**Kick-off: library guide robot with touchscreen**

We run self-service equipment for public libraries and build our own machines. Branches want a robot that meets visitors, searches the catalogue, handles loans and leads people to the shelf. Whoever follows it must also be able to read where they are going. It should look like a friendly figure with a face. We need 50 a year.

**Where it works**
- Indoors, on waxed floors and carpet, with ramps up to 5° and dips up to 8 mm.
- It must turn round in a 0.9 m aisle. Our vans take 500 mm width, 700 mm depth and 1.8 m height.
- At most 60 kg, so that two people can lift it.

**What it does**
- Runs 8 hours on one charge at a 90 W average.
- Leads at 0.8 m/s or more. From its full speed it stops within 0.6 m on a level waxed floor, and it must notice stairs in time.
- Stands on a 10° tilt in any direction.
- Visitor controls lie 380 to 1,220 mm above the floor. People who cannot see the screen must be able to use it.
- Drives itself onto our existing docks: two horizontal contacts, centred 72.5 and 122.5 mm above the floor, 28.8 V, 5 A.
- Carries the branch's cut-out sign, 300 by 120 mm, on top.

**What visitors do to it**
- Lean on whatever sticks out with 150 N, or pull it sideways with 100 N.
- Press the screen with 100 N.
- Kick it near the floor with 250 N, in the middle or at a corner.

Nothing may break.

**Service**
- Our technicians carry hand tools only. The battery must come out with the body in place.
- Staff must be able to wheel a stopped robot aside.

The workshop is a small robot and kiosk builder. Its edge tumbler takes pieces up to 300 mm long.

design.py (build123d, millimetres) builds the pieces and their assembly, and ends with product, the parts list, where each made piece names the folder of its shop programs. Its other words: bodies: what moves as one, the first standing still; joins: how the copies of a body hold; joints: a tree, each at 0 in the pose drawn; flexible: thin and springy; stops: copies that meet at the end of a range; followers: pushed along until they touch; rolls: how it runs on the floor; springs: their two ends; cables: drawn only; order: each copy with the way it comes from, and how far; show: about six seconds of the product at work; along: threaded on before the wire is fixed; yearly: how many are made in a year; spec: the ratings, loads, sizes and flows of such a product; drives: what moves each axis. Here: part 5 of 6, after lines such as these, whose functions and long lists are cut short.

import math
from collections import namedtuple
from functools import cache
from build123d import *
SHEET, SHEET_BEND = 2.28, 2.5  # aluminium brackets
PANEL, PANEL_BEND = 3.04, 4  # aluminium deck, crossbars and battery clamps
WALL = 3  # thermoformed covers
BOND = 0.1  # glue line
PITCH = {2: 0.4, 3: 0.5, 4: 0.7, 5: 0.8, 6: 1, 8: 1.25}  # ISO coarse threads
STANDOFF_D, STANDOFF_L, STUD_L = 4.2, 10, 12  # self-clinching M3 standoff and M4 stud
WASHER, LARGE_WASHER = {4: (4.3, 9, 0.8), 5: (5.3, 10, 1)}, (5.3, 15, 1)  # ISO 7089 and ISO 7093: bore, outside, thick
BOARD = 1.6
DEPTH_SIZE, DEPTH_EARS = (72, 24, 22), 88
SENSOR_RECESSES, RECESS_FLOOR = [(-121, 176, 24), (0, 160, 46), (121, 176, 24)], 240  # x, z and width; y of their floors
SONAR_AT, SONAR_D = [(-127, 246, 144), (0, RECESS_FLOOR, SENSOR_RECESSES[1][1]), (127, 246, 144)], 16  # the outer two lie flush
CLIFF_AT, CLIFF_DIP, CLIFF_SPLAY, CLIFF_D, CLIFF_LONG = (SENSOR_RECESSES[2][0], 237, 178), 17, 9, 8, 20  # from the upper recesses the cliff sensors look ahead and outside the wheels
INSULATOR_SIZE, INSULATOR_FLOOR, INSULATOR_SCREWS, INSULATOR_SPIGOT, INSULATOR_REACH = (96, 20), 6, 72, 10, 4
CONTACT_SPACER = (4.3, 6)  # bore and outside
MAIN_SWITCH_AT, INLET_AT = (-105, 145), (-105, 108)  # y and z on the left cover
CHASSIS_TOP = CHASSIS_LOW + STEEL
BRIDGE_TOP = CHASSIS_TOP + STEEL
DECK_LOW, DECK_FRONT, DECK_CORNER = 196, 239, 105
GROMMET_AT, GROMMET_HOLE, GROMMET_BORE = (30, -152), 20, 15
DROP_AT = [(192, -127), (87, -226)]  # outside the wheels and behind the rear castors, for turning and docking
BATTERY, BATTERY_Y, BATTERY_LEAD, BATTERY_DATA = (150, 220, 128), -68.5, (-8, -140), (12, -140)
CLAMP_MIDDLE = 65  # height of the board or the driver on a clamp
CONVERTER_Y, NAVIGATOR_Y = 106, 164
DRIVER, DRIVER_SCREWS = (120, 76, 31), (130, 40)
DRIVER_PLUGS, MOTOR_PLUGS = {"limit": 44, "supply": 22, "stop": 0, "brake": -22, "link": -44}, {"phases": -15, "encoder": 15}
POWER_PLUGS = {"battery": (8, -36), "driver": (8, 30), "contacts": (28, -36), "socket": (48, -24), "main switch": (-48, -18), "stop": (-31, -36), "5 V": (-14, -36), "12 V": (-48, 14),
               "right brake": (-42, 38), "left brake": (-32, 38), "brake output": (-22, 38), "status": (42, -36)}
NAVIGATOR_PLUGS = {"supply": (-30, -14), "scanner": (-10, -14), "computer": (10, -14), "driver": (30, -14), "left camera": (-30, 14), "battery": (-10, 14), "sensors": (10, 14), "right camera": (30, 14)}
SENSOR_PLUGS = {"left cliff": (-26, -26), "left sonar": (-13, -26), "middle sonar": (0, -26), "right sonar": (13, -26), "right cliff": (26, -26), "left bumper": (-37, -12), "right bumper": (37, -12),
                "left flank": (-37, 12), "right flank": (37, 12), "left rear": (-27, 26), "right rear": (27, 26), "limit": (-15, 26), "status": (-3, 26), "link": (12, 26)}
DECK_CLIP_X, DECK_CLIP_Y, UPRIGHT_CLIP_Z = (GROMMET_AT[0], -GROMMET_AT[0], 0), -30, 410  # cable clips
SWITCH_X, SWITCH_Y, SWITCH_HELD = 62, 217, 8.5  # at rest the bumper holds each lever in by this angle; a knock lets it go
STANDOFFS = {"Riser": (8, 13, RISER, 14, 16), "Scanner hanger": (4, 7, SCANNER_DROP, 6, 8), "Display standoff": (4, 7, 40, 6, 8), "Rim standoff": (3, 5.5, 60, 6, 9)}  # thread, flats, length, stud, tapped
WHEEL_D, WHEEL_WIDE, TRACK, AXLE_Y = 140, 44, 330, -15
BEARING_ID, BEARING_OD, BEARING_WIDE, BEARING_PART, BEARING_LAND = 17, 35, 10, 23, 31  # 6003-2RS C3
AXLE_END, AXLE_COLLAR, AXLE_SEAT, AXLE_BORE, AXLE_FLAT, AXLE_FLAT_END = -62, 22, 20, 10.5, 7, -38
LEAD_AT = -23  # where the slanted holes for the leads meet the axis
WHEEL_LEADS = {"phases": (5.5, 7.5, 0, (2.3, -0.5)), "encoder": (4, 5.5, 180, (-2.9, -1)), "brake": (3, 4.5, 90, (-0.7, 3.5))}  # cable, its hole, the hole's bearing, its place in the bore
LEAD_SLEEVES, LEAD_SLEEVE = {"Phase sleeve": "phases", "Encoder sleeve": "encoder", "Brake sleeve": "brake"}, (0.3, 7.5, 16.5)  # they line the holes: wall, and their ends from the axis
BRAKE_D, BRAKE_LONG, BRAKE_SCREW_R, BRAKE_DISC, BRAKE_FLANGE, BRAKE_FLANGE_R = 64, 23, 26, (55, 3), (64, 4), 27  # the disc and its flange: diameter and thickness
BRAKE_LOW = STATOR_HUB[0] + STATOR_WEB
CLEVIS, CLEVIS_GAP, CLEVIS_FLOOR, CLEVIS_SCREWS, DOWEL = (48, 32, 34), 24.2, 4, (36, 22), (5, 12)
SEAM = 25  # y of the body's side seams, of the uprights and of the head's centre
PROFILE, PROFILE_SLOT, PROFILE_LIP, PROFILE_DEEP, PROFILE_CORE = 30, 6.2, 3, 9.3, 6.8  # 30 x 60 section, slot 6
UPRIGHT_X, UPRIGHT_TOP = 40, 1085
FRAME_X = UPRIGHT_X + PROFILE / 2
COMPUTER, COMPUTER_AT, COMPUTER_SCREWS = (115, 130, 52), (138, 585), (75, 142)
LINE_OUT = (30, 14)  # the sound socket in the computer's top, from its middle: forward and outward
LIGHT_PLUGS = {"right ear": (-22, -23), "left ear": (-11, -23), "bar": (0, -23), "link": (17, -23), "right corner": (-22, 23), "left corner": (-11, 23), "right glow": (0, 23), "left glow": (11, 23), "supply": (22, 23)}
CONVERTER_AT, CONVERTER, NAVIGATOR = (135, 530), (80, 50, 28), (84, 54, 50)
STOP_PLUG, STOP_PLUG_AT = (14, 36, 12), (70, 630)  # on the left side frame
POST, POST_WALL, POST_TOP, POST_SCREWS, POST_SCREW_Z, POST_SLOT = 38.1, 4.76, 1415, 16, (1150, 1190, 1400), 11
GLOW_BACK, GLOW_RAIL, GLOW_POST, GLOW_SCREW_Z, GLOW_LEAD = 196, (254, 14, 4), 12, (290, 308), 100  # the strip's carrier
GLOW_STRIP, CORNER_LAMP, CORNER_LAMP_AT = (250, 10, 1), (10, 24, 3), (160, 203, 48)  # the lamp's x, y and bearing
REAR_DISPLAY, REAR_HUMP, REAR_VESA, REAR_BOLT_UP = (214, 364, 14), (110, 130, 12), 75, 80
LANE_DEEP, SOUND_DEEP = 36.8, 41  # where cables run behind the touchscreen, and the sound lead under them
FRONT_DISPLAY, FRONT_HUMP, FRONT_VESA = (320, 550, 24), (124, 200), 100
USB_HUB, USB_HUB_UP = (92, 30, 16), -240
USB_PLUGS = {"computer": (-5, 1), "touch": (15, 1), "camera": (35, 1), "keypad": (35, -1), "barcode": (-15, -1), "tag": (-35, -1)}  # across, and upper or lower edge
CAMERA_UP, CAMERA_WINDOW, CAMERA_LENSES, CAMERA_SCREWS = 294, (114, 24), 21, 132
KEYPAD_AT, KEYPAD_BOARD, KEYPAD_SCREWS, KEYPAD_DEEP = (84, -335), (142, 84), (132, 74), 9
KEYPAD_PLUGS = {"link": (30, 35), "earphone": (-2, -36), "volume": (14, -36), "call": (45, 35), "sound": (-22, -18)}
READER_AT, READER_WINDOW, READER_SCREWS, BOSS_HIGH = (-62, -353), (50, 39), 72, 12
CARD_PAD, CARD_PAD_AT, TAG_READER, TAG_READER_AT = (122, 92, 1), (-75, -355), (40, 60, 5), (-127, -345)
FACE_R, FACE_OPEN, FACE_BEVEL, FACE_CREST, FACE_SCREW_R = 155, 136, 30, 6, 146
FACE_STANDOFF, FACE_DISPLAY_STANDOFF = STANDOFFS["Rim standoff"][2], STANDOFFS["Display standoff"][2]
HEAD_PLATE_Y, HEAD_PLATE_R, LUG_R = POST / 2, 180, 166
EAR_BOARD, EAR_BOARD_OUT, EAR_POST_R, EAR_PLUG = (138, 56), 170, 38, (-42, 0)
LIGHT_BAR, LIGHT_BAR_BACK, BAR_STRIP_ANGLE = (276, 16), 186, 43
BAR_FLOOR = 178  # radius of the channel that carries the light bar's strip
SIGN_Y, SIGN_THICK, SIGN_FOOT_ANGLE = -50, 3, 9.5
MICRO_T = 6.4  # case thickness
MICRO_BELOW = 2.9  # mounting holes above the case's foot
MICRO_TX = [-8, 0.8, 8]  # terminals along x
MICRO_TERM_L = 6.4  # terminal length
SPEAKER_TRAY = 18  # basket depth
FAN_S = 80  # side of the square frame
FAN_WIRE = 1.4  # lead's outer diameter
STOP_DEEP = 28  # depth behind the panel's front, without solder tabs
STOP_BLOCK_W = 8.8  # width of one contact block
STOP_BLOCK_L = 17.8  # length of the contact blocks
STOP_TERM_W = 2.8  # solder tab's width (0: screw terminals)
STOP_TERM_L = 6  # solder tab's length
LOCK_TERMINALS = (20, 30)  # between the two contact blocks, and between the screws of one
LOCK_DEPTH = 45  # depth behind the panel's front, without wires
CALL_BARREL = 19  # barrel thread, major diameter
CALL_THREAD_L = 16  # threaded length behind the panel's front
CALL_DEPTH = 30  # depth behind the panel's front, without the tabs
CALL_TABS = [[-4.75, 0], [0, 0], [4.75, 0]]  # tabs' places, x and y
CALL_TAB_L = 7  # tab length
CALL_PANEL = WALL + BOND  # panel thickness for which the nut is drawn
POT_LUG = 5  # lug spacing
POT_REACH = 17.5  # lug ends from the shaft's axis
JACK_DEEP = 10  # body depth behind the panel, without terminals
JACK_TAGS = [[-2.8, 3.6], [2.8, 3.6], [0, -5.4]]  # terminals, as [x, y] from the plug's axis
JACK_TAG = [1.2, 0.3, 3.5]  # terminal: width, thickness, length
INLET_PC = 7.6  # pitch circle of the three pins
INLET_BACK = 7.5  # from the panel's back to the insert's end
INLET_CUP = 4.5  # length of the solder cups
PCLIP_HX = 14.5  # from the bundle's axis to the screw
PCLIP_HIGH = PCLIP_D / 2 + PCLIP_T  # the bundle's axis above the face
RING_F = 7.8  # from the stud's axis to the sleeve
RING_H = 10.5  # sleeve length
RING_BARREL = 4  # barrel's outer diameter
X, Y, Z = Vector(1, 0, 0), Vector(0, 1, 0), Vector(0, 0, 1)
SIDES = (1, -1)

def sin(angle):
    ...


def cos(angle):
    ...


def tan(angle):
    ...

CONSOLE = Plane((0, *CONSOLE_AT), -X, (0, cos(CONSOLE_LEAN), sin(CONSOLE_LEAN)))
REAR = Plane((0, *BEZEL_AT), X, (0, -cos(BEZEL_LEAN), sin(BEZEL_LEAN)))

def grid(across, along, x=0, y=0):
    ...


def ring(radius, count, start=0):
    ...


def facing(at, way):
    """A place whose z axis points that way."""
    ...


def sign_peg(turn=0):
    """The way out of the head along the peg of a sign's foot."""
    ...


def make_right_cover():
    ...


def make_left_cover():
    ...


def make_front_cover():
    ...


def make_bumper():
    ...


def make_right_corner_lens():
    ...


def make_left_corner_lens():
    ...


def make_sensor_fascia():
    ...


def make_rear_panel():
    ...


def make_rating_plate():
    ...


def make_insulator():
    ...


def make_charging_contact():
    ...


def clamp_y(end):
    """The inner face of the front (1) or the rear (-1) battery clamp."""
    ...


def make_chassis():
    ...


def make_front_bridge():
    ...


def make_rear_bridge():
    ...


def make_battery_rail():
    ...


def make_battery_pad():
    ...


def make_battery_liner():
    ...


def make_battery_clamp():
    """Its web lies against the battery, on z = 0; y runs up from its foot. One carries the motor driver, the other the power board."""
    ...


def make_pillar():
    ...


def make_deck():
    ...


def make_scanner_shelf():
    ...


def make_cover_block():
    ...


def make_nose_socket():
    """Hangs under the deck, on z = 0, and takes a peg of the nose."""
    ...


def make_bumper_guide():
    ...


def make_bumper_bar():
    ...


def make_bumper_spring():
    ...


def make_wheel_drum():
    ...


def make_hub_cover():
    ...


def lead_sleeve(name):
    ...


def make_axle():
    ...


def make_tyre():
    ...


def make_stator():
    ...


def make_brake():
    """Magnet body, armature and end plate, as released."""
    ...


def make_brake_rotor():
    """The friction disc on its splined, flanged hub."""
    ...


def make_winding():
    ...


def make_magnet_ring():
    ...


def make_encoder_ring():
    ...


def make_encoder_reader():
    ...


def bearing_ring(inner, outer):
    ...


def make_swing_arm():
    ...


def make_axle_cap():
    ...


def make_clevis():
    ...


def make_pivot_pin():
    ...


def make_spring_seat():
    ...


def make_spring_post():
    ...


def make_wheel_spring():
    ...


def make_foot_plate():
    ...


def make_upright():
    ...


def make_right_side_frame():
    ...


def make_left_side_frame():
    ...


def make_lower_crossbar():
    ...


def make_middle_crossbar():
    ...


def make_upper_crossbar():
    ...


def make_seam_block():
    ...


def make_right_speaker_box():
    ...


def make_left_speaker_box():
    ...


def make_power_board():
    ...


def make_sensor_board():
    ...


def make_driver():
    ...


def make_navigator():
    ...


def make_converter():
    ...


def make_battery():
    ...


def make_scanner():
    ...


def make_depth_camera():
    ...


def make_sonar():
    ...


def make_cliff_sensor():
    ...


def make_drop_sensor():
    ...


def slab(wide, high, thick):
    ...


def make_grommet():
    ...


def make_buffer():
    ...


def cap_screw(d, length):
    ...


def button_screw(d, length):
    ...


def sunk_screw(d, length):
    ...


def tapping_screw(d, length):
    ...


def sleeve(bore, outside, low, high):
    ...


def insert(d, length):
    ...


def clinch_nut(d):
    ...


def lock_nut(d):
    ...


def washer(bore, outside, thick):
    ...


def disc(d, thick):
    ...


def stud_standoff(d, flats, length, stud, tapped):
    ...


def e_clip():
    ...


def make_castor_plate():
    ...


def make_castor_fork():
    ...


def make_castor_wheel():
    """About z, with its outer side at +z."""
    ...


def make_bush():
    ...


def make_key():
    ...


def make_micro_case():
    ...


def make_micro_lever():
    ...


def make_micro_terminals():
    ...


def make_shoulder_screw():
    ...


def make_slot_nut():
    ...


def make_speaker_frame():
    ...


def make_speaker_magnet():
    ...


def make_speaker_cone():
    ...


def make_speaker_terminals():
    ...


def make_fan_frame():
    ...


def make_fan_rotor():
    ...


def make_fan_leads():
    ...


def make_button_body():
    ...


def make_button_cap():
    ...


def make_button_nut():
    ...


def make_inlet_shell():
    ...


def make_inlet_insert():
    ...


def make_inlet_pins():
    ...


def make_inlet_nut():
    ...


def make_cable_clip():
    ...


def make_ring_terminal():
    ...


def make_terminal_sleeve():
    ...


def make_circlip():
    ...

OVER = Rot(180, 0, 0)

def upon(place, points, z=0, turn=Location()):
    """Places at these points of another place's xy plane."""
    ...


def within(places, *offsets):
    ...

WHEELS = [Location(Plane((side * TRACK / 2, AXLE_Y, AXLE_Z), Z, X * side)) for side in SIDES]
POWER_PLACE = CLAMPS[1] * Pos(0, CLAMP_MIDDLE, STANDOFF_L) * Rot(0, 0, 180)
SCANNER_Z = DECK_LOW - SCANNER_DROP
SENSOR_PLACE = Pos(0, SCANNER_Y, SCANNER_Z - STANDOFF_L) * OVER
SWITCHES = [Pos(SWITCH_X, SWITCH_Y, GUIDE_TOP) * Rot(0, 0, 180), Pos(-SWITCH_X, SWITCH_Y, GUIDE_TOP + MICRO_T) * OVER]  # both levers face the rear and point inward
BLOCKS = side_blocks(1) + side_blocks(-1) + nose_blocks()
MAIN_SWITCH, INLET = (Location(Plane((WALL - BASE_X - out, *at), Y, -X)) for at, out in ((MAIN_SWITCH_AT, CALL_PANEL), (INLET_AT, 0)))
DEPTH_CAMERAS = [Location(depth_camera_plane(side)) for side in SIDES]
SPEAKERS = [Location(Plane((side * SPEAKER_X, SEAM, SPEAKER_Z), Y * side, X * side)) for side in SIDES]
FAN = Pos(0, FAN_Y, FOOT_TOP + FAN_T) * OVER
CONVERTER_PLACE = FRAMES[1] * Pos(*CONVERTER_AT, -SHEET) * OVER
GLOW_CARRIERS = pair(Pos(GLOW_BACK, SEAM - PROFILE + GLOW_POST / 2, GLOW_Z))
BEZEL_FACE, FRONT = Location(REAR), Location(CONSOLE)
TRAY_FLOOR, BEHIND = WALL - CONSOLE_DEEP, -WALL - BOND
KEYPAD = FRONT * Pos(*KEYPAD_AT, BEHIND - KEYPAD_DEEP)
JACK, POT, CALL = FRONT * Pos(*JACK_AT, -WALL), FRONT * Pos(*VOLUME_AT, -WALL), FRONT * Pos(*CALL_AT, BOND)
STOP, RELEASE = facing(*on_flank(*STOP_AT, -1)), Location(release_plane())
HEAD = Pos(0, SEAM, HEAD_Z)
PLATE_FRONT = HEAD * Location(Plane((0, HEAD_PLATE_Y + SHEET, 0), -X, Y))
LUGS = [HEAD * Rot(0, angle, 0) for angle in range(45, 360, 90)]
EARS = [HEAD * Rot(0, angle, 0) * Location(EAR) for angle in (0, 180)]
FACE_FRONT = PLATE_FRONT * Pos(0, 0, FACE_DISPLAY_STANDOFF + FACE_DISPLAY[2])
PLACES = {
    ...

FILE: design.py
    "Rim magnet": upon(PLATE_FRONT, ring(FACE_SCREW_R, 4), FACE_STANDOFF),
    "Dome lug": LUGS,
    "Lug insert": within(LUGS, facing((LUG_R, HEAD_PLATE_Y, 0), Y)),
    "Lug screw": upon(PLATE_FRONT, ring(LUG_R, 4, 45)),
    **dict.fromkeys(["Bar channel", "Bar strip"], [HEAD * Rot(0, 0, -90 - BAR_STRIP_ANGLE)]),
    **dict.fromkeys(["Ear ring", "Ear disc"], EARS),
    "Ear board": within(EARS, Pos(0, 0, EAR_BOARD_OUT)),
    "Ear screw": [at for ear in EARS for at in upon(ear, ring(EAR_POST_R, 3), EAR_BOARD_OUT, OVER)],
    "Sign foot": [HEAD * Rot(0, side * SIGN_FOOT_ANGLE, 0) for side in SIDES],
    "Sign": [HEAD * Location(Plane((0, SIGN_Y + SIGN_THICK, 0), X, -Y))],
}


# The product


def every(*names):
    return [f"{name}-{k + 1}" for name in names for k in range(len(PLACES[name]))]


def share(k, parts, *names):
    """The copies that belong to one of several like sets: k counts from 0."""
    return [copy for name in names for size in [len(PLACES[name]) // parts] for copy in every(name)[k * size:(k + 1) * size]]


def made(material, finish, *names):
    return {name: {"folder": name.lower().replace(" ", "_"), "material": material, "finish": finish} for name in names}


def standard(size, *names):
    return {name: {"bought": size} for name in names}


def unit(sold_as, *parts):
    """A bought unit; each part: name, material, finish, grams, and its threads."""
    return {name: {"bought": sold_as, "material": material, "finish": finish, "grams": grams, **({"threads": threads} if threads else {})} for name, material, finish, grams, *threads in parts}


def thread(male, d, start, end, pitch=None, at=(0, 0)):
    return {"male": male, "d": d, "pitch": pitch or PITCH[d], "from": [*at, start], "to": [*at, end]}


def vesa(pitch, back):
    return [thread(False, 4, -back, 8 - back, at=at) for at in grid(pitch, pitch)]


def standoff(name, d, flats, length, stud, tapped, grams):
    return unit(f"hexagon standoff M{d} x {length}, male-female, steel", (name, "free-cutting steel 11SMnPb30", "zinc steel", grams, thread(True, d, 0, -stud), thread(False, d, length, length - tapped)))


def push_button(sold_as, body, button, nut):
    return unit(sold_as, (body, "stainless steel 304", "stainless steel", 21.6, thread(True, CALL_BARREL, 0, -CALL_THREAD_L, 1)), (button, "stainless steel 304", "stainless steel", 3.6),
                (nut, "nickel brass", "nickel", 4.2, thread(False, CALL_BARREL, -CALL_PANEL, -CALL_PANEL - 3, 1)))


def point(place, *at):
    return [round(v, 2) for v in (place * Pos(*at or (0, 0, 0))).position]


def way(place, *along):
    return [round(v, 4) for v in (place * Pos(*along or (0, 0, 1))).position - place.position]


def joint(name, kind, on, place, at=(0, 0, 0), axis=(0, 0, 1), **more):
    return {"name": name, "type": kind, "on": on, "moves": name, "at": point(place, *at), "axis": way(place, *axis), **more}


def joins(kind, first, second):
    """Each copy of the first piece with the copy of the second that it belongs to."""
    first, second = ([copy for name in ([names] if isinstance(names, str) else names) for copy in (every(name) if name in PLACES else [name])] for names in (first, second))
    return [[copy, second[k * len(second) // len(first)], kind] for k, copy in enumerate(first)]


def put(copies, along=None, travel=40, **more):
    """A step of the order: pieces by name, or copies, or a group."""
    copies = [copy for name in ([copies] if isinstance(copies, str) else copies) for copy in (every(name) if name in PLACES else [name])]
    return {"put": copies, **({"from": [round(v, 4) for v in Vector(along)], "travel": travel} if along is not None else {}), **more}


def place_of(copy):
    name, number = copy.rsplit("-", 1)
    return PLACES[name][int(number) - 1]


def driven(copies, travel=25, sense=1):
    """The steps that bring screws, inserts and the like in, each along its own axis."""
    ways = {}
    for copy in put(copies)["put"]:
        ways.setdefault(tuple(way(place_of(copy), 0, 0, sense)), []).append(copy)
    return [put(alike, along, travel) for along, alike in ways.items()]


def reached(name, back):
    """Screws that come in from the side, and then along their axis."""
    return [put(copy, path=[way(place_of(copy), 0, 0, back), [math.copysign(300, place_of(copy).position.X), 0, 0]]) for copy in every(name)]


def group(name, along, travel, *steps):
    return [{"group": name, "steps": [step for some in steps for step in (some if isinstance(some, list) else [some])]}, put("@" + name, along, travel)]


HANDS = ("right", "left")
CORNERS = ("right front", "left front", "right rear", "left rear")
ROLLERS = [f"{corner} castor {n}" for corner in CORNERS for n in (1, 2)]
OUT = CONSOLE.z_dir


def drive_steps(k):
    """One drive wheel is built on its axle, clamped into its swing arm and pinned to the chassis."""
    own, out, hand = lambda *names: share(k, 2, *names), X * SIDES[k], HANDS[k]
    bearing = lambda n: [own("Bearing inner ring")[n], own("Bearing outer ring")[n]]
    wheel = group(
        f"{hand} wheel", -Z, 90, put(own("Axle")), driven(own(*LEAD_SLEEVES), 20), put(own("Stator key"), -Z, 20), put(own("Stator", "Winding", "Encoder reader"), out, 70), put(own("Stator circlip"), out, 40),
        put(own("Brake", "Brake rotor"), out, 50), driven(own("Brake screw"), 20),
        group(f"{hand} hub cover", -out, 60, put(own("Hub cover")), put(bearing(1), out, 25), put(own("Encoder ring"), out, 15)),
        group(f"{hand} drum", out, 70, put(own("Wheel drum")), put(bearing(0), -out, 70), put(own("Magnet ring"), -out, 50), put(own("Tyre"), -out, 60)), driven(own("Hub screw", "Rotor screw"), 20))
    arm = group(f"{hand} drive", Z, 150, put(own("Swing arm")), driven(own("Arm bush"), 15), put(own("Spring seat"), Z, 15), driven(own("Seat screw", "Droop buffer")), wheel, put(own("Axle cap"), -Z, 20), driven(own("Cap screw"), 30))
    return [*arm, put(own("Pivot pin"), out, 60), put(own("Pin clip"), Z, 25)]


def clamp_steps(k):
    """A battery clamp is fitted with what it carries; the battery slides in from the rear, against the front one."""
    own, out = lambda *names: share(k, 2, *names), Y * SIDES[k]
    driver = [*driven("Driver stud", 15, -1), put("Motor driver", out, 20), *driven("Driver nut", 12)]
    board = [*driven(every("Board standoff")[:4], 15, -1), put("Power board", out, 20), *driven(every("Board screw")[:4], 10)]
    end = ("Front", "Rear")[k]
    return [*group(f"{end.lower()} clamp", (Z, out)[k], 150, put(own("Battery clamp")), put(own("Battery pad"), -Z, 10), put(every("Battery liner")[2 + k], -out, 35), (driver, board)[k]), *driven(f"{end} clamp screw", 15)]


def block_steps(*numbers):
    """Cover blocks get their inserts, and are pegged and screwed to chassis or deck."""
    own = lambda n, *names: share(n, len(BLOCKS), *names)
    blocks = [step for n in numbers for step in group(f"cover block {n + 1}", way(BLOCKS[n]), 15, put(own(n, "Cover block")), driven(own(n, "Block insert", "Flank insert"), 12))]
    return [*blocks, *driven([every("Cover screw")[n] for n in numbers], 15)]


def cover_steps(k):
    out = X * SIDES[k]
    fittings = [put(["Main switch", "Main switch button"], out, 50), put("Main switch nut", -out, 45)]
    fittings += [put(["Charge socket", "Charge socket insert", "Charge socket pins"], -out, 30), put("Charge socket nut", out, 25)]
    cover = group("left cover", out, 130, put("Left cover"), fittings) if k else [put("Right cover", out, 130)]
    return [*cover, *driven(every("Flank screw")[4 * k:4 * k + 4], 15)]


def with_inserts(piece, insert, along, travel):
    """Each copy gets its inserts on the bench, and is then put in."""
    inserts = put(insert)["put"]
    each = len(inserts) // len(PLACES[piece])
    return [step for k, copy in enumerate(every(piece)) for step in group(copy.lower(), along, travel, put(copy), driven(inserts[k * each:(k + 1) * each], 14))]


def speaker_steps(k):
    own, out = lambda *names: share(k, 2, *names), X * SIDES[k]
    return group(f"{HANDS[k]} speaker", Y, 80, put(("Right speaker box", "Left speaker box")[k]), put(own("Speaker frame", "Speaker magnet", "Speaker cone", "Speaker terminals"), out, 45), driven(own("Speaker screw"), 15))


def ear_steps(k):
    own, out = lambda *names: share(k, 2, *names), Vector(way(EARS[k]))
    return group(f"{HANDS[k]} ear", -X * SIDES[k], 60, put(own("Ear ring")), put(own("Ear disc"), out, 30), put(own("Ear board"), -out, 25), driven(own("Ear screw"), 15))

def order():
    base = [
        put("Chassis"), put(["Front bridge", "Rear bridge"], Z, 20), *(put(share(k, 4, "Castor plate", "Castor fork", "Castor wheel"), -Z, 80) for k in range(4)), *driven("Castor screw", 20), *driven("Castor nut", 15),
        put(["Converter 12 V", "Navigator"], Z, 60), *driven("Unit screw", 10), *driven("Drop sensor", 15), put("Clevis dowel", Z, 20), put("Clevis", Z, 20), *driven("Clevis screw"),
        put("Battery rail", Z, 80), *driven("Rail screw", 15), *driven(every("Battery liner")[:2], 10),
        *drive_steps(0), *drive_steps(1), *block_steps(0, 2, 4, 6), *clamp_steps(0), put("Pillar", Z, 20), *driven("Pillar screw"), put("Wheel spring", Z, 20),
        *group("deck", Z, 110, put("Deck"), driven(["Deck nut", "Deck clip nut"], 10), put("Grommet", Z, 12), put("Spring post", -Z, 20), driven("Post screw", 20), driven("Bump buffer", 14), driven("Scanner hanger", 12),
               driven(["Corner lamp", *every("Cable clip")[:3]], 10), driven("Deck clip screw", 12), block_steps(1, 3, 5, 7, 8, 9), with_inserts("Nose socket", "Fascia insert", -Z, 15), driven("Fascia screw", 15),
               group("scanner", -Z, 60, put("Scanner shelf"), driven(every("Board standoff")[8:], 15, -1), put("Laser scanner", Z, 10), driven("Scanner screw", 15),
                     put("Sensor board", -Z, 20), driven(every("Board screw")[8:], 10)), driven("Hanger screw", 15)),
        *driven("Riser"),
        *group("bumper", Y, 140, put("Bumper"), with_inserts("Bumper bar", "Bar insert", -Y, 30), put("Bumper spring", -Y, 30), group("guide", -Y, 40, put("Bumper guide"), driven("Guide insert", 12)),
               driven("Shoulder screw", 60), [put(share(k, 2, "Bumper switch", "Switch lever", "Switch terminals"), Z, 15) for k in (0, 1)], driven("Switch screw", 20)),
        *driven("Guide screw", 15),
        *group("nose", Y, 140, put("Front cover"),
               group("sensor window", -Y, 40, put("Sensor fascia"), driven("Cliff sensor", 20, -1), put("Depth camera", -Y, 30), driven("Depth camera screw", 15), put("Sonar", -Y, 20)),
               put(["Right corner lens", "Left corner lens"], -Y, 60)),
        *driven(every("Flank screw")[8:], 15), *cover_steps(0), *cover_steps(1), put("Battery", -Y, 300), *clamp_steps(1),
        *group("rear panel", -Y, 40, put("Rear panel"), put("Rating plate", -Y, 15), with_inserts("Insulator", "Insulator insert", -Y, 15), driven("Insulator screw", 12), put("Charging contact", -Y, 20),
               put("Contact spacer", Y, 15), put("Contact washer", Y, 10), [put(share(k, 2, "Ring terminal", "Terminal sleeve"), Y, 10) for k in (0, 1)], driven("Contact screw")), *driven("Panel screw", 15)]
    blocks = [step for k, block in enumerate(every("Seam block")) for step in group(block.lower(), Y, 40, put(block), driven(every("Seam insert")[k::6], 12))]
    frame = group(
        "frame", Z, 40, put("Foot plate"), put("Upright", Z, 20), driven(every("Upright screw")[:4]), put("Slot nut", Z, 840), put(["Lower crossbar", "Middle crossbar", "Upper crossbar"], -Y, 20), driven("Crossbar screw", 15),
        driven(every("Cable clip")[3:], 10), driven("Upright clip screw", 15),
        group("right frame", X, 180, put("Right side frame"), driven("Computer nut", 10), put("Computer", X, 20), driven("Computer screw", 10)),
        group("left frame", -X, 180, put("Left side frame"), driven("Converter nut", 10), driven(every("Board standoff")[4:8], 15, -1), put(["Light board", "Converter 5 V", "Stop plug"], -X, 20), driven(every("Board screw")[4:8] + every("Converter screw"), 10)),
        driven("Frame screw", 15), blocks, driven("Seam block screw", 20), speaker_steps(0), speaker_steps(1), driven("Speaker box screw", 20),
        *(group(f"{hand} glow", Y, 20, put(share(k, 2, "Glow carrier")), driven(share(k, 2, "Glow strip"), 10)) for k, hand in enumerate(HANDS)), driven("Glow carrier screw", 20),
        group("fan", -Y, 120, put(["Fan frame", "Fan rotor", "Fan leads"]), [put(spacer, Y * end, 20) for spacer, end in zip(every("Fan spacer"), (-1, -1, 1, 1))]), driven("Fan screw", 35),
        group("neck", Z, 20, put("Top plate"), put("Head post", Z, 10)), driven(every("Upright screw")[4:]), put("Post cap", Z, 15))
    head = [
        *group("face", Y, 30, put("Head plate"), driven("Head plate nut", 10), driven("Rim standoff", 12), group("face display", Y, 20, put(["Face display", "Face display glass"]), driven("Display standoff", 12)), driven("Face VESA screw", 15)),
        *driven("Head plate washer", 10), *driven("Head plate screw", 15),
        # The lugs are screwed to the plate first, and the dome is bonded onto them with its seam set to the rim; from then on it comes off by their screws
        *with_inserts("Dome lug", "Lug insert", -Y, 20), *driven("Lug screw", 15), *group("rim", Y, 120, put("Face rim"), put("Rim magnet", -Y, 10)), *driven("Rim screw", 15),
        *group("dome", -Y, 220, put("Head dome"), ear_steps(0), ear_steps(1), put("Light bar", Y, 200), group("bar lamp", Y, 200, put("Bar channel"), put("Bar strip", -Y, 30)),
               [put(foot, sign_peg(side * SIGN_FOOT_ANGLE), 30) for foot, side in zip(every("Sign foot"), SIDES)], put("Sign", Z, 100)),
        *group("window", Y, 20, put("Face window"), put("Window magnet", -Y, 10))]
    screens = [
        *group("rear screen", REAR.z_dir, 40, put(["Rear display", "Rear glass"]), put("Rear gasket", REAR.z_dir, 10),
               group("rear carrier", -REAR.z_dir, 20, put("Rear carrier"), driven("Rear clinch nut", 10)), driven("Rear VESA screw", 15)), *reached("Rear carrier screw", 20)]
    fascia = group(
        "fascia", OUT, 60, put("Fascia"), put(["Camera window", "Card pad", "Keypad strip", "Control strip"], OUT, 10), put(["Module boss", "Tag reader", "Keymat"], -OUT, 25), put("Keypad frame", -OUT, 25), put(["Keypad board", "Camera module", "Camera lamps", "Barcode reader"], -OUT, 30),
        driven(["Keypad screw", "Module screw"], 15), put("Earphone socket", -OUT, 25), put(["Volume pot", "Volume pot shaft"], -OUT, 35), put(["Call switch", "Call button"], OUT, 45),
        put(["Earphone socket nut", "Volume pot nut"], OUT, 25), put("Call switch nut", -OUT, 45), put("Volume knob", OUT, 20), with_inserts("Console post", "Post insert", -OUT, 25))
    console = group(
        "console", OUT, 30, put("Console tray"), put("USB hub", OUT, 40),
        group("touchscreen", OUT, 50, put(["Touchscreen", "Touchscreen glass"]), put("Front gasket", OUT, 10), group("front carrier", -OUT, 20, put("Front carrier"), driven("Front clinch nut", 10)), driven("Front VESA screw", 15)),
        fascia, driven("Tray screw", 15))
    trim = lambda k, hand: [put([f"{hand} glow lens", f"{hand} speaker grille"], -X * SIDES[k], 40), *with_inserts(f"{hand} arm", share(k, 2, "Arm insert"), X * SIDES[k], 80)]
    front = group(
        "front", Y, 420, put("Front shell"), put("Yoke", Z, 20), put(["Stop button body", "Stop button head"], way(STOP), 20), put("Stop button nut", way(STOP, 0, 0, -1), 20), put("Stop button contacts", way(STOP, 0, 0, -1), 20),
        put(["Release switch", "Release switch lock"], way(RELEASE), 25), driven("Release switch nut", 20, -1), driven("Release switch contacts", 20, -1),
        console, driven("Console washer", 10), driven("Console screw", 20), trim(0, "Right"), trim(1, "Left"), driven(["Arm washer", "Hand washer"], 10), driven(["Arm screw", "Hand screw"], 20))
    rear = group("rear", -Y, 320, put("Rear shell"), put("Right rear glow lens", -X, 40), put("Left rear glow lens", X, 40))
    return [*base, *frame, *driven("Foot screw"), *head, *screens, *front, *reached("Console bolt", 300), *driven(every("Shell screw")[:6], 15), *rear, *driven(every("Shell screw")[6:], 15)]


def lead(d, colour, *corners, carried=("frame", 0)):
    """A cable along straight runs, bent round each corner on 3.3 diameters; carried: the body that its last corners move with, and how many."""
    corners = [Vector(corner) for corner in corners]
    runs = [b - a for a, b in zip(corners, corners[1:])]
    backs = [0, *(d * max(3.3 * tan(a.get_angle(b) / 2), 0.8) for a, b in zip(runs, runs[1:])), 0]
    through = []
    for k, run in enumerate(runs):
        along, spare = run.normalized(), run.length - backs[k] - backs[k + 1]
        stations = [(k, backs[k]), (k + 1, backs[k] + spare)] if spare > 1 else [(k + 1, run.length * backs[k] / (backs[k] + backs[k + 1]))]
        through += [[carried[0] if n >= len(corners) - carried[1] else "frame", [round(v, 1) for v in corners[k] + along * s], [round(v, 3) for v in along]] for n, s in stations]
    return {"d": d, "finish": f"{colour} rubber", "through": through}


def twin(d, *corners, to=((), ())):
    """Two wires side by side: out and back; to: the way of each, once they part."""
    return [lead(d, colour, *(Vector(corner) - Vector(1, 1, 1) * (0.36 * d * side) for corner in corners), *end) for colour, side, end in zip(("red", "black"), SIDES, to)]


def seen(place, *points):
    return [point(place, *at) for at in points]


def fork(place, leaving, *terminals):
    """The last run to each terminal of a unit."""
    return [seen(place, tuple(Vector(at) + Vector(leaving)), at) for at in terminals]


def at_power(plug, out, dx=0):
    """Out of a plug of the power board, that far."""
    x, y = POWER_PLUGS[plug]
    return seen(POWER_PLACE, (x + dx, y, BOARD), (x + dx, y, out))


def rising(plug, out, z, dx=0):
    """Out of a plug of the power board, and up to that height."""
    start, corner = at_power(plug, out, dx)
    return [start, corner, (*corner[:2], z)]


def at_lights(plug, out):
    return seen(PLACES["Light board"][0], (*LIGHT_PLUGS[plug], BOARD), (*LIGHT_PLUGS[plug], out))


def at_computer(y, z, dx=0):
    """Out of the computer's socket at y, in its top or its bottom, to that height."""
    x = FRAME_X + SHEET + COMPUTER[2] / 2 + dx
    return [(x, y, COMPUTER_AT[1] + math.copysign(COMPUTER[1] / 2 - 5, z - COMPUTER_AT[1])), (x, y, z)]


def at_keypad(plug, dx=0, deep=LANE_DEEP):
    x, y = KEYPAD_PLUGS[plug]
    return seen(KEYPAD, (x + dx, y, -BOARD), (x + dx, y, KEYPAD_DEEP + WALL - deep))


def to_navigator(plug, z):
    """From that height down into one of its sockets."""
    x, y = NAVIGATOR_PLUGS[plug]
    return [(x, NAVIGATOR_Y + y, z), (x, NAVIGATOR_Y + y, BRIDGE_TOP + NAVIGATOR[2] - 5)]


def to_sensors(plug, z):
    """From that height up into a plug of the sensor board."""
    end = point(SENSOR_PLACE, *SENSOR_PLUGS[plug], BOARD)
    return [(*end[:2], z), end]


def at_hub(plug, out):
    """Out of a socket of the console's USB hub, that far."""
    x, edge = USB_PLUGS[plug]
    return seen(FRONT, *((x, USB_HUB_UP + edge * (USB_HUB[1] / 2 + reach), -LANE_DEEP) for reach in (-5, out)))


def into_wheel(k, name, colour, start, *inside):
    """Down beside the battery, through the axle and out of its slanted hole; inside: the last corners, as radius and z."""
    d, _, bearing, place = WHEEL_LEADS[name]
    out = lambda r, z: (r * cos(bearing), r * sin(bearing), z)
    corners = seen(WHEELS[k], (55, place[1], AXLE_END - 19), (*place, AXLE_END - 19), (*place, LEAD_AT + math.hypot(*place)), *(out(*at) for at in inside))
    return lead(d, colour, *start, *corners, carried=(f"{HANDS[k]} swing arm", len(corners) - 1))


def to_the_front(side, k, plug, z):
    """Forward through a clip under the deck, and round at that height into the sensor board."""
    ahead, behind = under_deck(side, k, 105)
    return [behind, ahead, (*ahead[:2], z), *to_sensors(plug, z)]


def under_deck(side, k, front):
    """From y = front back over the battery, in one of five places of the deck's clip."""
    dx, dz = ring(4.2, 5)[k]
    return [(side * GROMMET_AT[0] + dx, y, DECK_LOW - PCLIP_HIGH + dz) for y in (front, DECK_CLIP_Y - 30)]


def up_from_base(side, k, z):
    """Through a grommet and the upright's clip, in one of five places, and out round the frame at that height."""
    dx, dy = ring(4.2, 5)[k]
    grommet, clip, lane = (side * GROMMET_AT[0] + dx, GROMMET_AT[1] + dy), (side * (UPRIGHT_X - PCLIP_HX) + dx, SEAM - PROFILE - PCLIP_HIGH + dy), side * (66 + 5 * k)
    return [(*grommet, 177), (*grommet, 272), (*clip, UPRIGHT_CLIP_Z - 25), (*clip, z), (lane, clip[1], z), (lane, 70, z)]


def up_the_post(k, z):
    """From between the side frames, at that height, up through the hollow post."""
    x, y = ring(6, 4, 45)[k]
    return [(x, 110 + 6 * k, z), (x, SEAM + y, z), (x, SEAM + y, POST_TOP + 22 + 3 * k)]


def into_console(x, up, z, deep=LANE_DEEP):
    """Over the computer at that height, through the side frame and into the console."""
    return [(-x, 170, z), *seen(FRONT, (x, up, -95), (x, up, -deep))]


def cables():
    driver_y, driver_z, converter_z = clamp_y(1) + PANEL + DRIVER[2] / 2, BRIDGE_TOP + CLAMP_MIDDLE, CHASSIS_TOP + CONVERTER[2] - 5
    at_driver = lambda plug, z, dx=0: [(dx - DRIVER_PLUGS[plug], driver_y, height) for height in (driver_z + DRIVER[1] / 2 - 5, z)]
    at_converter = lambda x, z: [(x, CONVERTER_Y, converter_z), (x, CONVERTER_Y, z)]
    at_terminal = lambda k: seen(PLACES["Ring terminal"][k], (RING_F + RING_H + 14, 0, RING_BARREL / 2), (RING_F + 2, 0, RING_BARREL / 2))
    stop_tabs = lambda side: fork(STOP, (0, 0, -14), *((side * STOP_BLOCK_W / 2, end * (STOP_BLOCK_L / 2 - 0.8 * STOP_TERM_W), -STOP_DEEP - STOP_TERM_L) for end in SIDES))
    key_screws = lambda side: fork(RELEASE, (0, 0, -14), *((-side * LOCK_TERMINALS[0] / 2, end * LOCK_TERMINALS[1] / 2, 2 - LOCK_DEPTH) for end in SIDES))
    button_tabs = lambda place: fork(place, (0, 0, -14), *((x, y, -CALL_DEPTH - CALL_TAB_L) for x, y in CALL_TABS))
    at_stop_plug = lambda side, out: seen(PLACES["Stop plug"][0], *((2 * side, -math.copysign(STOP_PLUG[1] / 2 - 5, out) - reach, STOP_PLUG[2] / 2) for reach in (0, out)))
    supply = [
        *(lead(3.5, colour, *rising("battery", 32, 186, dx), *((BATTERY_LEAD[0] - dx, BATTERY_LEAD[1], z) for z in (186, BRIDGE_TOP + BATTERY[2] - 5))) for colour, dx in (("red", -2.5), ("black", 2.5))),
        *(lead(3.5, colour, *rising("driver", 40, 181, dx), (-14 - dx, -110, 181), *under_deck(-1, k, driver_y)[::-1], at_driver("supply", 0, -dx)[0]) for colour, dx, k in (("red", -2.5, 0), ("black", 2.5, 4))),
        lead(3, "red", *at_power("contacts", 34, 2), (-64, -226, 112), (-64, -232, 173), *at_terminal(1)),  # with slack, so that the rear panel can be laid aside
        lead(3, "black", *at_power("contacts", 28, -2), (-26, -220, 164), (-74, -222, 164), (-74, -232, 105), *at_terminal(0)),
        *(lead(2.2, colour, *at_power("socket", 24 + dx, dx), (-150, -214 - dx, 124), (-160, INLET_AT[0], INLET_AT[1] + dx), *end)
          for colour, dx, end in zip(("red", "black", "white"), (4, 0, -4), fork(INLET, (0, 0, -14), *((x, y, -INLET_BACK - INLET_CUP) for x, y in ring(INLET_PC / 2, 3))))),
        *twin(2.2, *at_power("main switch", 46), (-75, -236, 118), (-135, -205, 130), (-140, *MAIN_SWITCH_AT), to=button_tabs(MAIN_SWITCH)[:2]),
        lead(3, "black", *rising("brake output", 34, 178), (0, -110, 182), *under_deck(0, 0, 20)[::-1], *at_driver("brake", 186)[::-1]),
        lead(4.5, "black", *rising("12 V", 28, 184), (48, -110, 184), *under_deck(1, 1, CONVERTER_Y)[::-1], *at_converter(20, 120)[::-1]),
        lead(4, "black", *rising("5 V", 28, 177), *up_from_base(-1, 0, 445), (-112, 115, 445), *seen(CONVERTER_PLACE, (-20, 0, 55), (-20, 0, CONVERTER[2] - 5))),
        lead(4, "black", *at_converter(-20, 112), *to_navigator("supply", 112)),
        lead(4.5, "black", *at_converter(0, 140), *under_deck(1, 0, CONVERTER_Y), *up_from_base(1, 0, 445), *at_computer(98, 445)[::-1]),
        lead(4, "black", *seen(CONVERTER_PLACE, (20, 0, CONVERTER[2] - 5), (20, 0, 50)), *at_lights("supply", 44)[::-1]),
        lead(3.5, "red", *rising("stop", 22, 177), *up_from_base(-1, 1, 451), *at_stop_plug(1, -130)[::-1]),  # three cores: to the stop contact, back from it, and back from the key switch
        *twin(1.5, *at_driver("stop", 182), *under_deck(-1, 2, 10), *up_from_base(-1, 2, 457), *at_stop_plug(-1, -130)[::-1]),
        *twin(1.5, *at_stop_plug(1, 90), (-95, 82, 735), (-100, 90, 700), to=stop_tabs(1)),
        *twin(1.5, *at_stop_plug(-1, 90), (-88, 77, 735), to=([(-100, 86, 700), *stop_tabs(-1)[0]], key_screws(-1)[0])),
        *(lead(1.5, "white", *stop_tabs(side)[1][::-1], *key_screws(side)[1]) for side in SIDES),  # each contact of the key switch lies behind one of the stop button
        lead(1.5, "white", *at_stop_plug(0, 110), *key_screws(1)[0])]
    drives = []
    sensors = [
        lead(3, "grey", *at_driver("link", 160), (44, 100, 160), (44, 100, 118), *to_navigator("driver", 118)),
        lead(3, "grey", *at_driver("limit", 160), (-44, 100, 160), (-44, 100, 138), *to_sensors("limit", 138)),
        lead(4.5, "blue", *to_navigator("computer", 120)[::-1], (20, 100, 120), *under_deck(1, 2, 95), *up_from_base(1, 2, 453), *at_computer(118, 453)[::-1]),
        lead(3.5, "grey", (0, 138, SCANNER_Z + 9), (0, 118, SCANNER_Z + 9), (-10, 118, 116), *to_navigator("scanner", 116)),
        lead(3, "grey", *to_navigator("sensors", 112)[::-1], *to_sensors("link", 138)),
        lead(3, "grey", *((*BATTERY_DATA, z) for z in (BRIDGE_TOP + BATTERY[2] - 5, 186)), *under_deck(0, 2, 90)[::-1], (-20, 90, 125), *to_navigator("battery", 125)),
        lead(3, "grey", *rising("status", 38, 180), (0, -110, 184), *to_the_front(0, 1, "status", 142)),
        lead(3, "grey", *((0, y, SONAR_AT[1][2]) for y in (RECESS_FLOOR - 16, 213)), (0, 213, 145), (0, 220, 122), *to_sensors("middle sonar", 122))]
    for k, (side, hand) in enumerate(zip(SIDES, HANDS)):
        from_driver = lambda plug, out: [(side * x, driver_y, driver_z + MOTOR_PLUGS[plug]) for x in (DRIVER[0] / 2 - 5, out)]
        drop = lambda n: [(side * DROP_AT[n][0], DROP_AT[n][1], height) for height in (CHASSIS_TOP + 28, 172)]
        drives += [
            into_wheel(k, "phases", "orange", [*from_driver("phases", 86), (side * 86, 32, 125)], (14, LEAD_AT + 14), (30, LEAD_AT + 14)),
            into_wheel(k, "encoder", "grey", from_driver("encoder", 94), (12.5, LEAD_AT + 12.5), (19, LEAD_AT + 13.5)),
            into_wheel(k, "brake", "black", [*rising(f"{hand} brake", 30 + 3 * k, 178), (side * 68, -170, 178), (side * 68, -60, 178), (side * 84, AXLE_Y - side * 3.5, 178)], (12, LEAD_AT + 12), (BRAKE_SCREW_R, -8), (BRAKE_SCREW_R, BRAKE_LOW))]
        sensors += [
            lead(3.5, "grey", *seen(DEPTH_CAMERAS[k], (0, 0, 5 - DEPTH_SIZE[2]), (0, 0, -50)), *to_navigator(f"{hand} camera", 115)),
            lead(3, "grey", *seen(PLACES["Sonar"][1 + side], (0, 0, -16), (0, 0, -46)), (side * 95, 200, 126), *to_sensors(f"{hand} sonar", 126)),
            lead(3, "grey", *seen(PLACES["Cliff sensor"][k], (0, 0, -CLIFF_LONG), (0, 0, -CLIFF_LONG - 18)), (side * 90, 205, 132), *to_sensors(f"{hand} cliff", 132)),
            lead(3, "grey", *drop(0), (side * 80, -142, 174), (side * 8, -100, 182), *to_the_front(0, 4 - k, f"{hand} flank", 132)),
            lead(3, "grey", *drop(1), (side * 55, -150, 184), *to_the_front(side, 2 + side, f"{hand} rear", 144)),
            *twin(1.5, *to_sensors(f"{hand} bumper", 138)[::-1], (side * SWITCH_X, 200, 96), (side * SWITCH_X, 233, 96), to=fork(SWITCHES[k], (0, -7, 0), *((x, -MICRO_BELOW - MICRO_TERM_L, MICRO_T / 2) for x in MICRO_TX[:2])))]
    jack_tags = [(x, y, -JACK_DEEP - JACK_TAG[2]) for x, y in JACK_TAGS]
    tip, ring_tag, _ = fork(JACK, (0, 0, -6), *jack_tags)
    speaker = lambda k: fork(SPEAKERS[k], (0, 0, -16), *((3 * end, -22, -SPEAKER_TRAY - 1.5) for end in SIDES))
    body = [
        lead(4.5, "black", *at_computer(178, 712), *into_console(-15, -150, 712), point(FRONT, -15, 5 - FRONT_HUMP[1] / 2, -LANE_DEEP)),
        lead(4, "black", *at_computer(158, 724), *into_console(USB_PLUGS["computer"][0], -175, 724), at_hub("computer", 0)[0]),
        lead(3, "green", *at_computer(COMPUTER_AT[0] + LINE_OUT[0], 703, LINE_OUT[1]), *into_console(24, -180, 703, SOUND_DEEP), point(FRONT, KEYPAD_AT[0] + KEYPAD_PLUGS["sound"][0], -215, -SOUND_DEEP),
             *at_keypad("sound", 0, SOUND_DEEP)[::-1]),
        lead(3, "black", at_hub("touch", 0)[0], point(FRONT, 15, 5 - FRONT_HUMP[1] / 2, -LANE_DEEP)),
        lead(3, "black", *at_hub("camera", 25), *seen(FRONT, (110, -160, -LANE_DEEP), (110, 255, -LANE_DEEP), (35, CAMERA_UP, -LANE_DEEP), (35, CAMERA_UP, -19))),
        lead(3, "black", *at_hub("keypad", 30), *at_keypad("link")[::-1]),
        lead(3, "black", *at_hub("barcode", 32), *seen(FRONT, (READER_AT[0], -305, -33), (READER_AT[0], READER_AT[1] + 18, -33))),
        lead(3, "black", *at_hub("tag", 25), *seen(FRONT, (-127, -285, -LANE_DEEP), (-127, -325, -LANE_DEEP), (-127, -325, BEHIND - TAG_READER[2]))),
        *(lead(1.2, colour, *at_keypad("earphone", dx), *end) for colour, dx, end in zip(("red", "black"), (-1, 1), fork(JACK, (0, 0, -18), *jack_tags[1:]))),
        lead(0.8, "red", *tip[::-1], *ring_tag),  # both ears hear the same
        *(lead(1.2, colour, *at_keypad("volume", 2 * n), *seen(POT, (n * POT_LUG, 1 - POT_REACH, 3 - LANE_DEEP), (n * POT_LUG, 1 - POT_REACH, -3.8))) for n, colour in ((-1, "black"), (0, "white"), (1, "red"))),
        *twin(1.2, *at_keypad("call"), point(CALL, 0, 40, -LANE_DEEP), to=fork(CALL, (0, 14, 0), *((x, 1.4, 2 - CALL_DEPTH - CALL_TAB_L) for x, y in CALL_TABS[::2]))),
        lead(4.5, "black", *at_computer(98, 708), (15, 98, 708), (15, -60, 708), *seen(BEZEL_FACE, (15, -125, -70), (15, -125, -25), (15, 5 - REAR_HUMP[1] / 2, -25))),
        lead(4.5, "black", *at_computer(118, 752), *up_the_post(0, 752), (58, 5, 1437), (58, 5, 1183), *seen(FACE_FRONT, (-58, -110, -13.5), (-15, -110, -13.5), (-15, -45, -13.5))),
        *twin(1.4, *at_computer(138, 343), (100, SEAM, 343), (135, SEAM, 343), to=speaker(0)),
        *twin(1.4, *at_computer(178, 490), (83, 128, 410), (-85, 120, 410), (-85, SEAM, 343), (-135, SEAM, 343), to=speaker(1)),
        *twin(1.4, *at_computer(158, 450), (0, 158, 450), (0, 90, 253), point(FAN, 0, -FAN_S / 2 - 12, FAN_WIRE / 2)),
        lead(3, "black", *at_computer(138, 736), (-127, 138, 736), *at_lights("link", 62)[::-1])]
    ear = lambda k: seen(EARS[k], (*EAR_PLUG, EAR_BOARD_OUT - 40), (*EAR_PLUG, EAR_BOARD_OUT))
    glow = lambda side: seen(GLOW_CARRIERS[side < 0], (-36, side * GLOW_LEAD, 160), (-36, side * GLOW_LEAD, 0), (BOND, side * GLOW_LEAD, 0))
    lamp = lambda k, side, place: [*under_deck(side, place, 105)[::-1], (side * 66, 138, 190), *seen(PLACES["Corner lamp"][k], (-30, 0, 1.5), (-CORNER_LAMP[0] / 2, 0, 1.5))]
    lights = [
        *twin(1.5, *at_lights("right ear", 26), (-91, 116, 760), *up_the_post(1, 760), (0, -30, 1440), *ear(0)),
        *twin(1.5, *at_lights("left ear", 26), (-91, 122, 766), *up_the_post(2, 766), (-20, -30, 1443), *ear(1)),
        *twin(1.5, *at_lights("bar", 26), (-91, 128, 772), *up_the_post(3, 772), (10, -30, 1446), *seen(PLACES["Bar strip"][0], (140, 8, 0), (BAR_FLOOR, 8, 0))),
        *twin(1.5, *at_lights("right glow", 68), (-131, 135, 400), (100, 135, 400), *glow(1)),
        *twin(1.5, *at_lights("left glow", 72), (-135, 146, 450), *glow(-1)),
        *twin(1.5, *at_lights("right corner", 62), (-125, 106, 461), (71, 106, 461), *up_from_base(1, 4, 461)[::-1], *lamp(0, 1, 4)),
        *twin(1.5, *at_lights("left corner", 65), (-128, 112, 465), *up_from_base(-1, 3, 465)[::-1], *lamp(1, -1, 3))]
    return supply + drives + sensors + body + lights


if __name__ == "__main__":
    assembly = Compound(children=[
        PLACES["Chassis"][0] * make_chassis(),  # Chassis-1
        PLACES["Front bridge"][0] * make_front_bridge(),  # Front bridge-1
        PLACES["Rear bridge"][0] * make_rear_bridge(),  # Rear bridge-1
        *[at * make_castor_plate() for at in PLACES["Castor plate"]],  # Castor plate
        *[at * make_castor_fork() for at in PLACES["Castor fork"]],  # Castor fork
        *[at * make_castor_wheel() for at in PLACES["Castor wheel"]],  # Castor wheel
        *[at * button_screw(6, 16) for at in PLACES["Castor screw"]],  # Castor screw
        *[at * lock_nut(6) for at in PLACES["Castor nut"]],  # Castor nut
        *[at * make_drop_sensor() for at in PLACES["Drop sensor"]],  # Drop sensor
        PLACES["Converter 12 V"][0] * make_converter(),  # Converter 12 V-1
        PLACES["Navigator"][0] * make_navigator(),  # Navigator-1
        *[at * button_screw(4, 8) for at in PLACES["Unit screw"]],  # Unit screw
        *[at * make_axle() for at in PLACES["Axle"]],  # Axle
        *[at * make_stator() for at in PLACES["Stator"]],  # Stator
        *[at * make_encoder_reader() for at in PLACES["Encoder reader"]],  # Encoder reader
        *[at * make_wheel_drum() for at in PLACES["Wheel drum"]],  # Wheel drum
        *[at * make_magnet_ring() for at in PLACES["Magnet ring"]],  # Magnet ring
        *[at * make_tyre() for at in PLACES["Tyre"]],  # Tyre
        *[at * make_hub_cover() for at in PLACES["Hub cover"]],  # Hub cover
        *[at * make_encoder_ring() for at in PLACES["Encoder ring"]],  # Encoder ring
        *[at * make_key() for at in PLACES["Stator key"]],  # Stator key
        *[at * make_circlip() for at in PLACES["Stator circlip"]],  # Stator circlip
        *[at * lead_sleeve("phases") for at in PLACES["Phase sleeve"]],  # Phase sleeve
        *[at * lead_sleeve("encoder") for at in PLACES["Encoder sleeve"]],  # Encoder sleeve
        *[at * lead_sleeve("brake") for at in PLACES["Brake sleeve"]],  # Brake sleeve
        *[at * make_winding() for at in PLACES["Winding"]],  # Winding
        *[at * bearing_ring(BEARING_ID, BEARING_PART - 0.2) for at in PLACES["Bearing inner ring"]],  # Bearing inner ring
        *[at * bearing_ring(BEARING_PART + 0.2, BEARING_OD) for at in PLACES["Bearing outer ring"]],  # Bearing outer ring
        *[at * button_screw(4, 12) for at in PLACES["Hub screw"]],  # Hub screw
        *[at * make_brake() for at in PLACES["Brake"]],  # Brake
        *[at * make_brake_rotor() for at in PLACES["Brake rotor"]],  # Brake rotor
        *[at * button_screw(3, 12) for at in PLACES["Brake screw"]],  # Brake screw
        *[at * button_screw(4, 8) for at in PLACES["Rotor screw"]],  # Rotor screw
        *[at * make_swing_arm() for at in PLACES["Swing arm"]],  # Swing arm
        *[at * make_bush() for at in PLACES["Arm bush"]],  # Arm bush
        *[at * make_axle_cap() for at in PLACES["Axle cap"]],  # Axle cap
        *[at * cap_screw(6, 25) for at in PLACES["Cap screw"]],  # Cap screw
        *[at * make_clevis() for at in PLACES["Clevis"]],  # Clevis
        *[at * button_screw(5, 16) for at in PLACES["Clevis screw"]],  # Clevis screw
        *[at * disc(*DOWEL) for at in PLACES["Clevis dowel"]],  # Clevis dowel
        *[at * make_pivot_pin() for at in PLACES["Pivot pin"]],  # Pivot pin
        *[at * e_clip() for at in PLACES["Pin clip"]],  # Pin clip
        *[at * make_spring_seat() for at in PLACES["Spring seat"]],  # Spring seat
        *[at * cap_screw(4, 16) for at in PLACES["Seat screw"]],  # Seat screw
        *[at * make_wheel_spring() for at in PLACES["Wheel spring"]],  # Wheel spring
        *[at * make_spring_post() for at in PLACES["Spring post"]],  # Spring post
        *[at * button_screw(4, 12) for at in PLACES["Post screw"]],  # Post screw
        *[at * make_buffer() for at in PLACES["Droop buffer"]],  # Droop buffer
        *[at * make_buffer() for at in PLACES["Bump buffer"]],  # Bump buffer
        *[at * make_battery_rail() for at in PLACES["Battery rail"]],  # Battery rail
        *[at * sunk_screw(4, 10) for at in PLACES["Rail screw"]],  # Rail screw
        PLACES["Battery"][0] * make_battery(),  # Battery-1
        *[at * make_battery_clamp() for at in PLACES["Battery clamp"]],  # Battery clamp
        *[at * make_battery_pad() for at in PLACES["Battery pad"]],  # Battery pad
        *[at * make_battery_liner() for at in PLACES["Battery liner"]],  # Battery liner
        *[at * button_screw(4, 12) for at in PLACES["Front clamp screw"]],  # Front clamp screw
        *[at * button_screw(4, 8) for at in PLACES["Rear clamp screw"]],  # Rear clamp screw
        PLACES["Motor driver"][0] * make_driver(),  # Motor driver-1
        *[at * disc(4, STUD_L) for at in PLACES["Driver stud"]],  # Driver stud
        *[at * lock_nut(4) for at in PLACES["Driver nut"]],  # Driver nut
        *[at * sleeve(3, STANDOFF_D, 0, STANDOFF_L) for at in PLACES["Board standoff"]],  # Board standoff
        PLACES["Power board"][0] * make_power_board(),  # Power board-1
        *[at * button_screw(3, 6) for at in PLACES["Board screw"]],  # Board screw
        *[at * make_pillar() for at in PLACES["Pillar"]],  # Pillar
        *[at * button_screw(8, 16) for at in PLACES["Pillar screw"]],  # Pillar screw
        PLACES["Deck"][0] * make_deck(),  # Deck-1
        *[at * make_grommet() for at in PLACES["Grommet"]],  # Grommet
        *[at * clinch_nut(4) for at in PLACES["Deck nut"]],  # Deck nut
        *[at * make_cable_clip() for at in PLACES["Cable clip"]],  # Cable clip
        *[at * clinch_nut(5) for at in PLACES["Deck clip nut"]],  # Deck clip nut
        *[at * button_screw(5, 8) for at in PLACES["Deck clip screw"]],  # Deck clip screw

        *[at * stud_standoff(*STANDOFFS["Riser"]) for at in PLACES["Riser"]],  # Riser
        *[at * stud_standoff(*STANDOFFS["Scanner hanger"]) for at in PLACES["Scanner hanger"]],  # Scanner hanger
        PLACES["Scanner shelf"][0] * make_scanner_shelf(),  # Scanner shelf-1
        *[at * button_screw(4, 8) for at in PLACES["Hanger screw"]],  # Hanger screw
        PLACES["Laser scanner"][0] * make_scanner(),  # Laser scanner-1
        *[at * button_screw(3, 6) for at in PLACES["Scanner screw"]],  # Scanner screw
        PLACES["Sensor board"][0] * make_sensor_board(),  # Sensor board-1
        PLACES["Front cover"][0] * make_front_cover(),  # Front cover-1
        PLACES["Sensor fascia"][0] * make_sensor_fascia(),  # Sensor fascia-1
        PLACES["Right corner lens"][0] * make_right_corner_lens(),  # Right corner lens-1
        PLACES["Left corner lens"][0] * make_left_corner_lens(),  # Left corner lens-1
        PLACES["Bumper"][0] * make_bumper(),  # Bumper-1
        PLACES["Bumper bar"][0] * make_bumper_bar(),  # Bumper bar-1
        PLACES["Bumper guide"][0] * make_bumper_guide(),  # Bumper guide-1
        PLACES["Right cover"][0] * make_right_cover(),  # Right cover-1
        PLACES["Left cover"][0] * make_left_cover(),  # Left cover-1
        *[at * slab(*CORNER_LAMP) for at in PLACES["Corner lamp"]],  # Corner lamp
        *[at * make_depth_camera() for at in PLACES["Depth camera"]],  # Depth camera
        *[at * tapping_screw(2.9, 9.5) for at in PLACES["Depth camera screw"]],  # Depth camera screw
        *[at * make_sonar() for at in PLACES["Sonar"]],  # Sonar
        *[at * make_cliff_sensor() for at in PLACES["Cliff sensor"]],  # Cliff sensor
        *[at * make_nose_socket() for at in PLACES["Nose socket"]],  # Nose socket
        *[at * insert(4, 8) for at in PLACES["Fascia insert"]],  # Fascia insert
        *[at * button_screw(4, 10) for at in PLACES["Fascia screw"]],  # Fascia screw
        *[at * insert(5, 10) for at in PLACES["Bar insert"]],  # Bar insert
        *[at * make_shoulder_screw() for at in PLACES["Shoulder screw"]],  # Shoulder screw
        *[at * make_bumper_spring() for at in PLACES["Bumper spring"]],  # Bumper spring
        *[at * insert(4, 8) for at in PLACES["Guide insert"]],  # Guide insert
        *[at * button_screw(4, 10) for at in PLACES["Guide screw"]],  # Guide screw
        *[at * make_micro_case() for at in PLACES["Bumper switch"]],  # Bumper switch
        *[at * make_micro_lever() for at in PLACES["Switch lever"]],  # Switch lever
        *[at * make_micro_terminals() for at in PLACES["Switch terminals"]],  # Switch terminals
        *[at * tapping_screw(2.2, 13) for at in PLACES["Switch screw"]],  # Switch screw
        *[at * make_cover_block() for at in PLACES["Cover block"]],  # Cover block
        *[at * insert(4, 8) for at in PLACES["Block insert"]],  # Block insert
        *[at * button_screw(4, 10) for at in PLACES["Cover screw"]],  # Cover screw
        *[at * insert(3, 6) for at in PLACES["Flank insert"]],  # Flank insert
        *[at * sunk_screw(3, 10) for at in PLACES["Flank screw"]],  # Flank screw
        PLACES["Main switch"][0] * make_button_body(),  # Main switch-1
        PLACES["Main switch button"][0] * make_button_cap(),  # Main switch button-1
        PLACES["Main switch nut"][0] * make_button_nut(),  # Main switch nut-1
        PLACES["Charge socket"][0] * make_inlet_shell(),  # Charge socket-1
        PLACES["Charge socket insert"][0] * make_inlet_insert(),  # Charge socket insert-1
        PLACES["Charge socket pins"][0] * make_inlet_pins(),  # Charge socket pins-1
        PLACES["Charge socket nut"][0] * make_inlet_nut(),  # Charge socket nut-1
        PLACES["Rear panel"][0] * make_rear_panel(),  # Rear panel-1
        *[at * button_screw(4, 8) for at in PLACES["Panel screw"]],  # Panel screw
        PLACES["Rating plate"][0] * make_rating_plate(),  # Rating plate-1
        *[at * make_insulator() for at in PLACES["Insulator"]],  # Insulator
        *[at * insert(3, 4) for at in PLACES["Insulator insert"]],  # Insulator insert
        *[at * button_screw(3, 6) for at in PLACES["Insulator screw"]],  # Insulator screw
        *[at * make_charging_contact() for at in PLACES["Charging contact"]],  # Charging contact
        *[at * washer(*CONTACT_SPACER, INSULATOR_REACH + INSULATOR_FLOOR) for at in PLACES["Contact spacer"]],  # Contact spacer
        *[at * washer(*WASHER[4]) for at in PLACES["Contact washer"]],  # Contact washer
        *[at * make_ring_terminal() for at in PLACES["Ring terminal"]],  # Ring terminal
        *[at * make_terminal_sleeve() for at in PLACES["Terminal sleeve"]],  # Terminal sleeve
        *[at * cap_screw(4, 16) for at in PLACES["Contact screw"]],  # Contact screw
        PLACES["Foot plate"][0] * make_foot_plate(),  # Foot plate-1
        *[at * cap_screw(8, 20) for at in PLACES["Foot screw"]],  # Foot screw
        *[at * make_upright() for at in PLACES["Upright"]],  # Upright
        *[at * cap_screw(8, 20) for at in PLACES["Upright screw"]],  # Upright screw
        *[at * make_slot_nut() for at in PLACES["Slot nut"]],  # Slot nut
        *[at * cap_screw(5, 10) for at in PLACES["Upright clip screw"]],  # Upright clip screw
        PLACES["Lower crossbar"][0] * make_lower_crossbar(),  # Lower crossbar-1
        PLACES["Middle crossbar"][0] * make_middle_crossbar(),  # Middle crossbar-1
        PLACES["Upper crossbar"][0] * make_upper_crossbar(),  # Upper crossbar-1
        *[at * cap_screw(5, 10) for at in PLACES["Crossbar screw"]],  # Crossbar screw
        PLACES["Right side frame"][0] * make_right_side_frame(),  # Right side frame-1
        PLACES["Left side frame"][0] * make_left_side_frame(),  # Left side frame-1
        *[at * cap_screw(5, 10) for at in PLACES["Frame screw"]],  # Frame screw
        *[at * make_seam_block() for at in PLACES["Seam block"]],  # Seam block
        *[at * insert(3, 6) for at in PLACES["Seam insert"]],  # Seam insert
        *[at * tapping_screw(2.9, 13) for at in PLACES["Seam block screw"]],  # Seam block screw
        PLACES["Right speaker box"][0] * make_right_speaker_box(),  # Right speaker box-1
        PLACES["Left speaker box"][0] * make_left_speaker_box(),  # Left speaker box-1
        *[at * tapping_screw(2.9, 13) for at in PLACES["Speaker box screw"]],  # Speaker box screw
        *[at * make_speaker_frame() for at in PLACES["Speaker frame"]],  # Speaker frame
        *[at * make_speaker_magnet() for at in PLACES["Speaker magnet"]],  # Speaker magnet
        *[at * make_speaker_cone() for at in PLACES["Speaker cone"]],  # Speaker cone
        *[at * make_speaker_terminals() for at in PLACES["Speaker terminals"]],  # Speaker terminals
        *[at * tapping_screw(2.9, 9.5) for at in PLACES["Speaker screw"]],  # Speaker screw
        PLACES["Fan frame"][0] * make_fan_frame(),  # Fan frame-1
        PLACES["Fan rotor"][0] * make_fan_rotor(),  # Fan rotor-1
        PLACES["Fan leads"][0] * make_fan_leads(),  # Fan leads-1
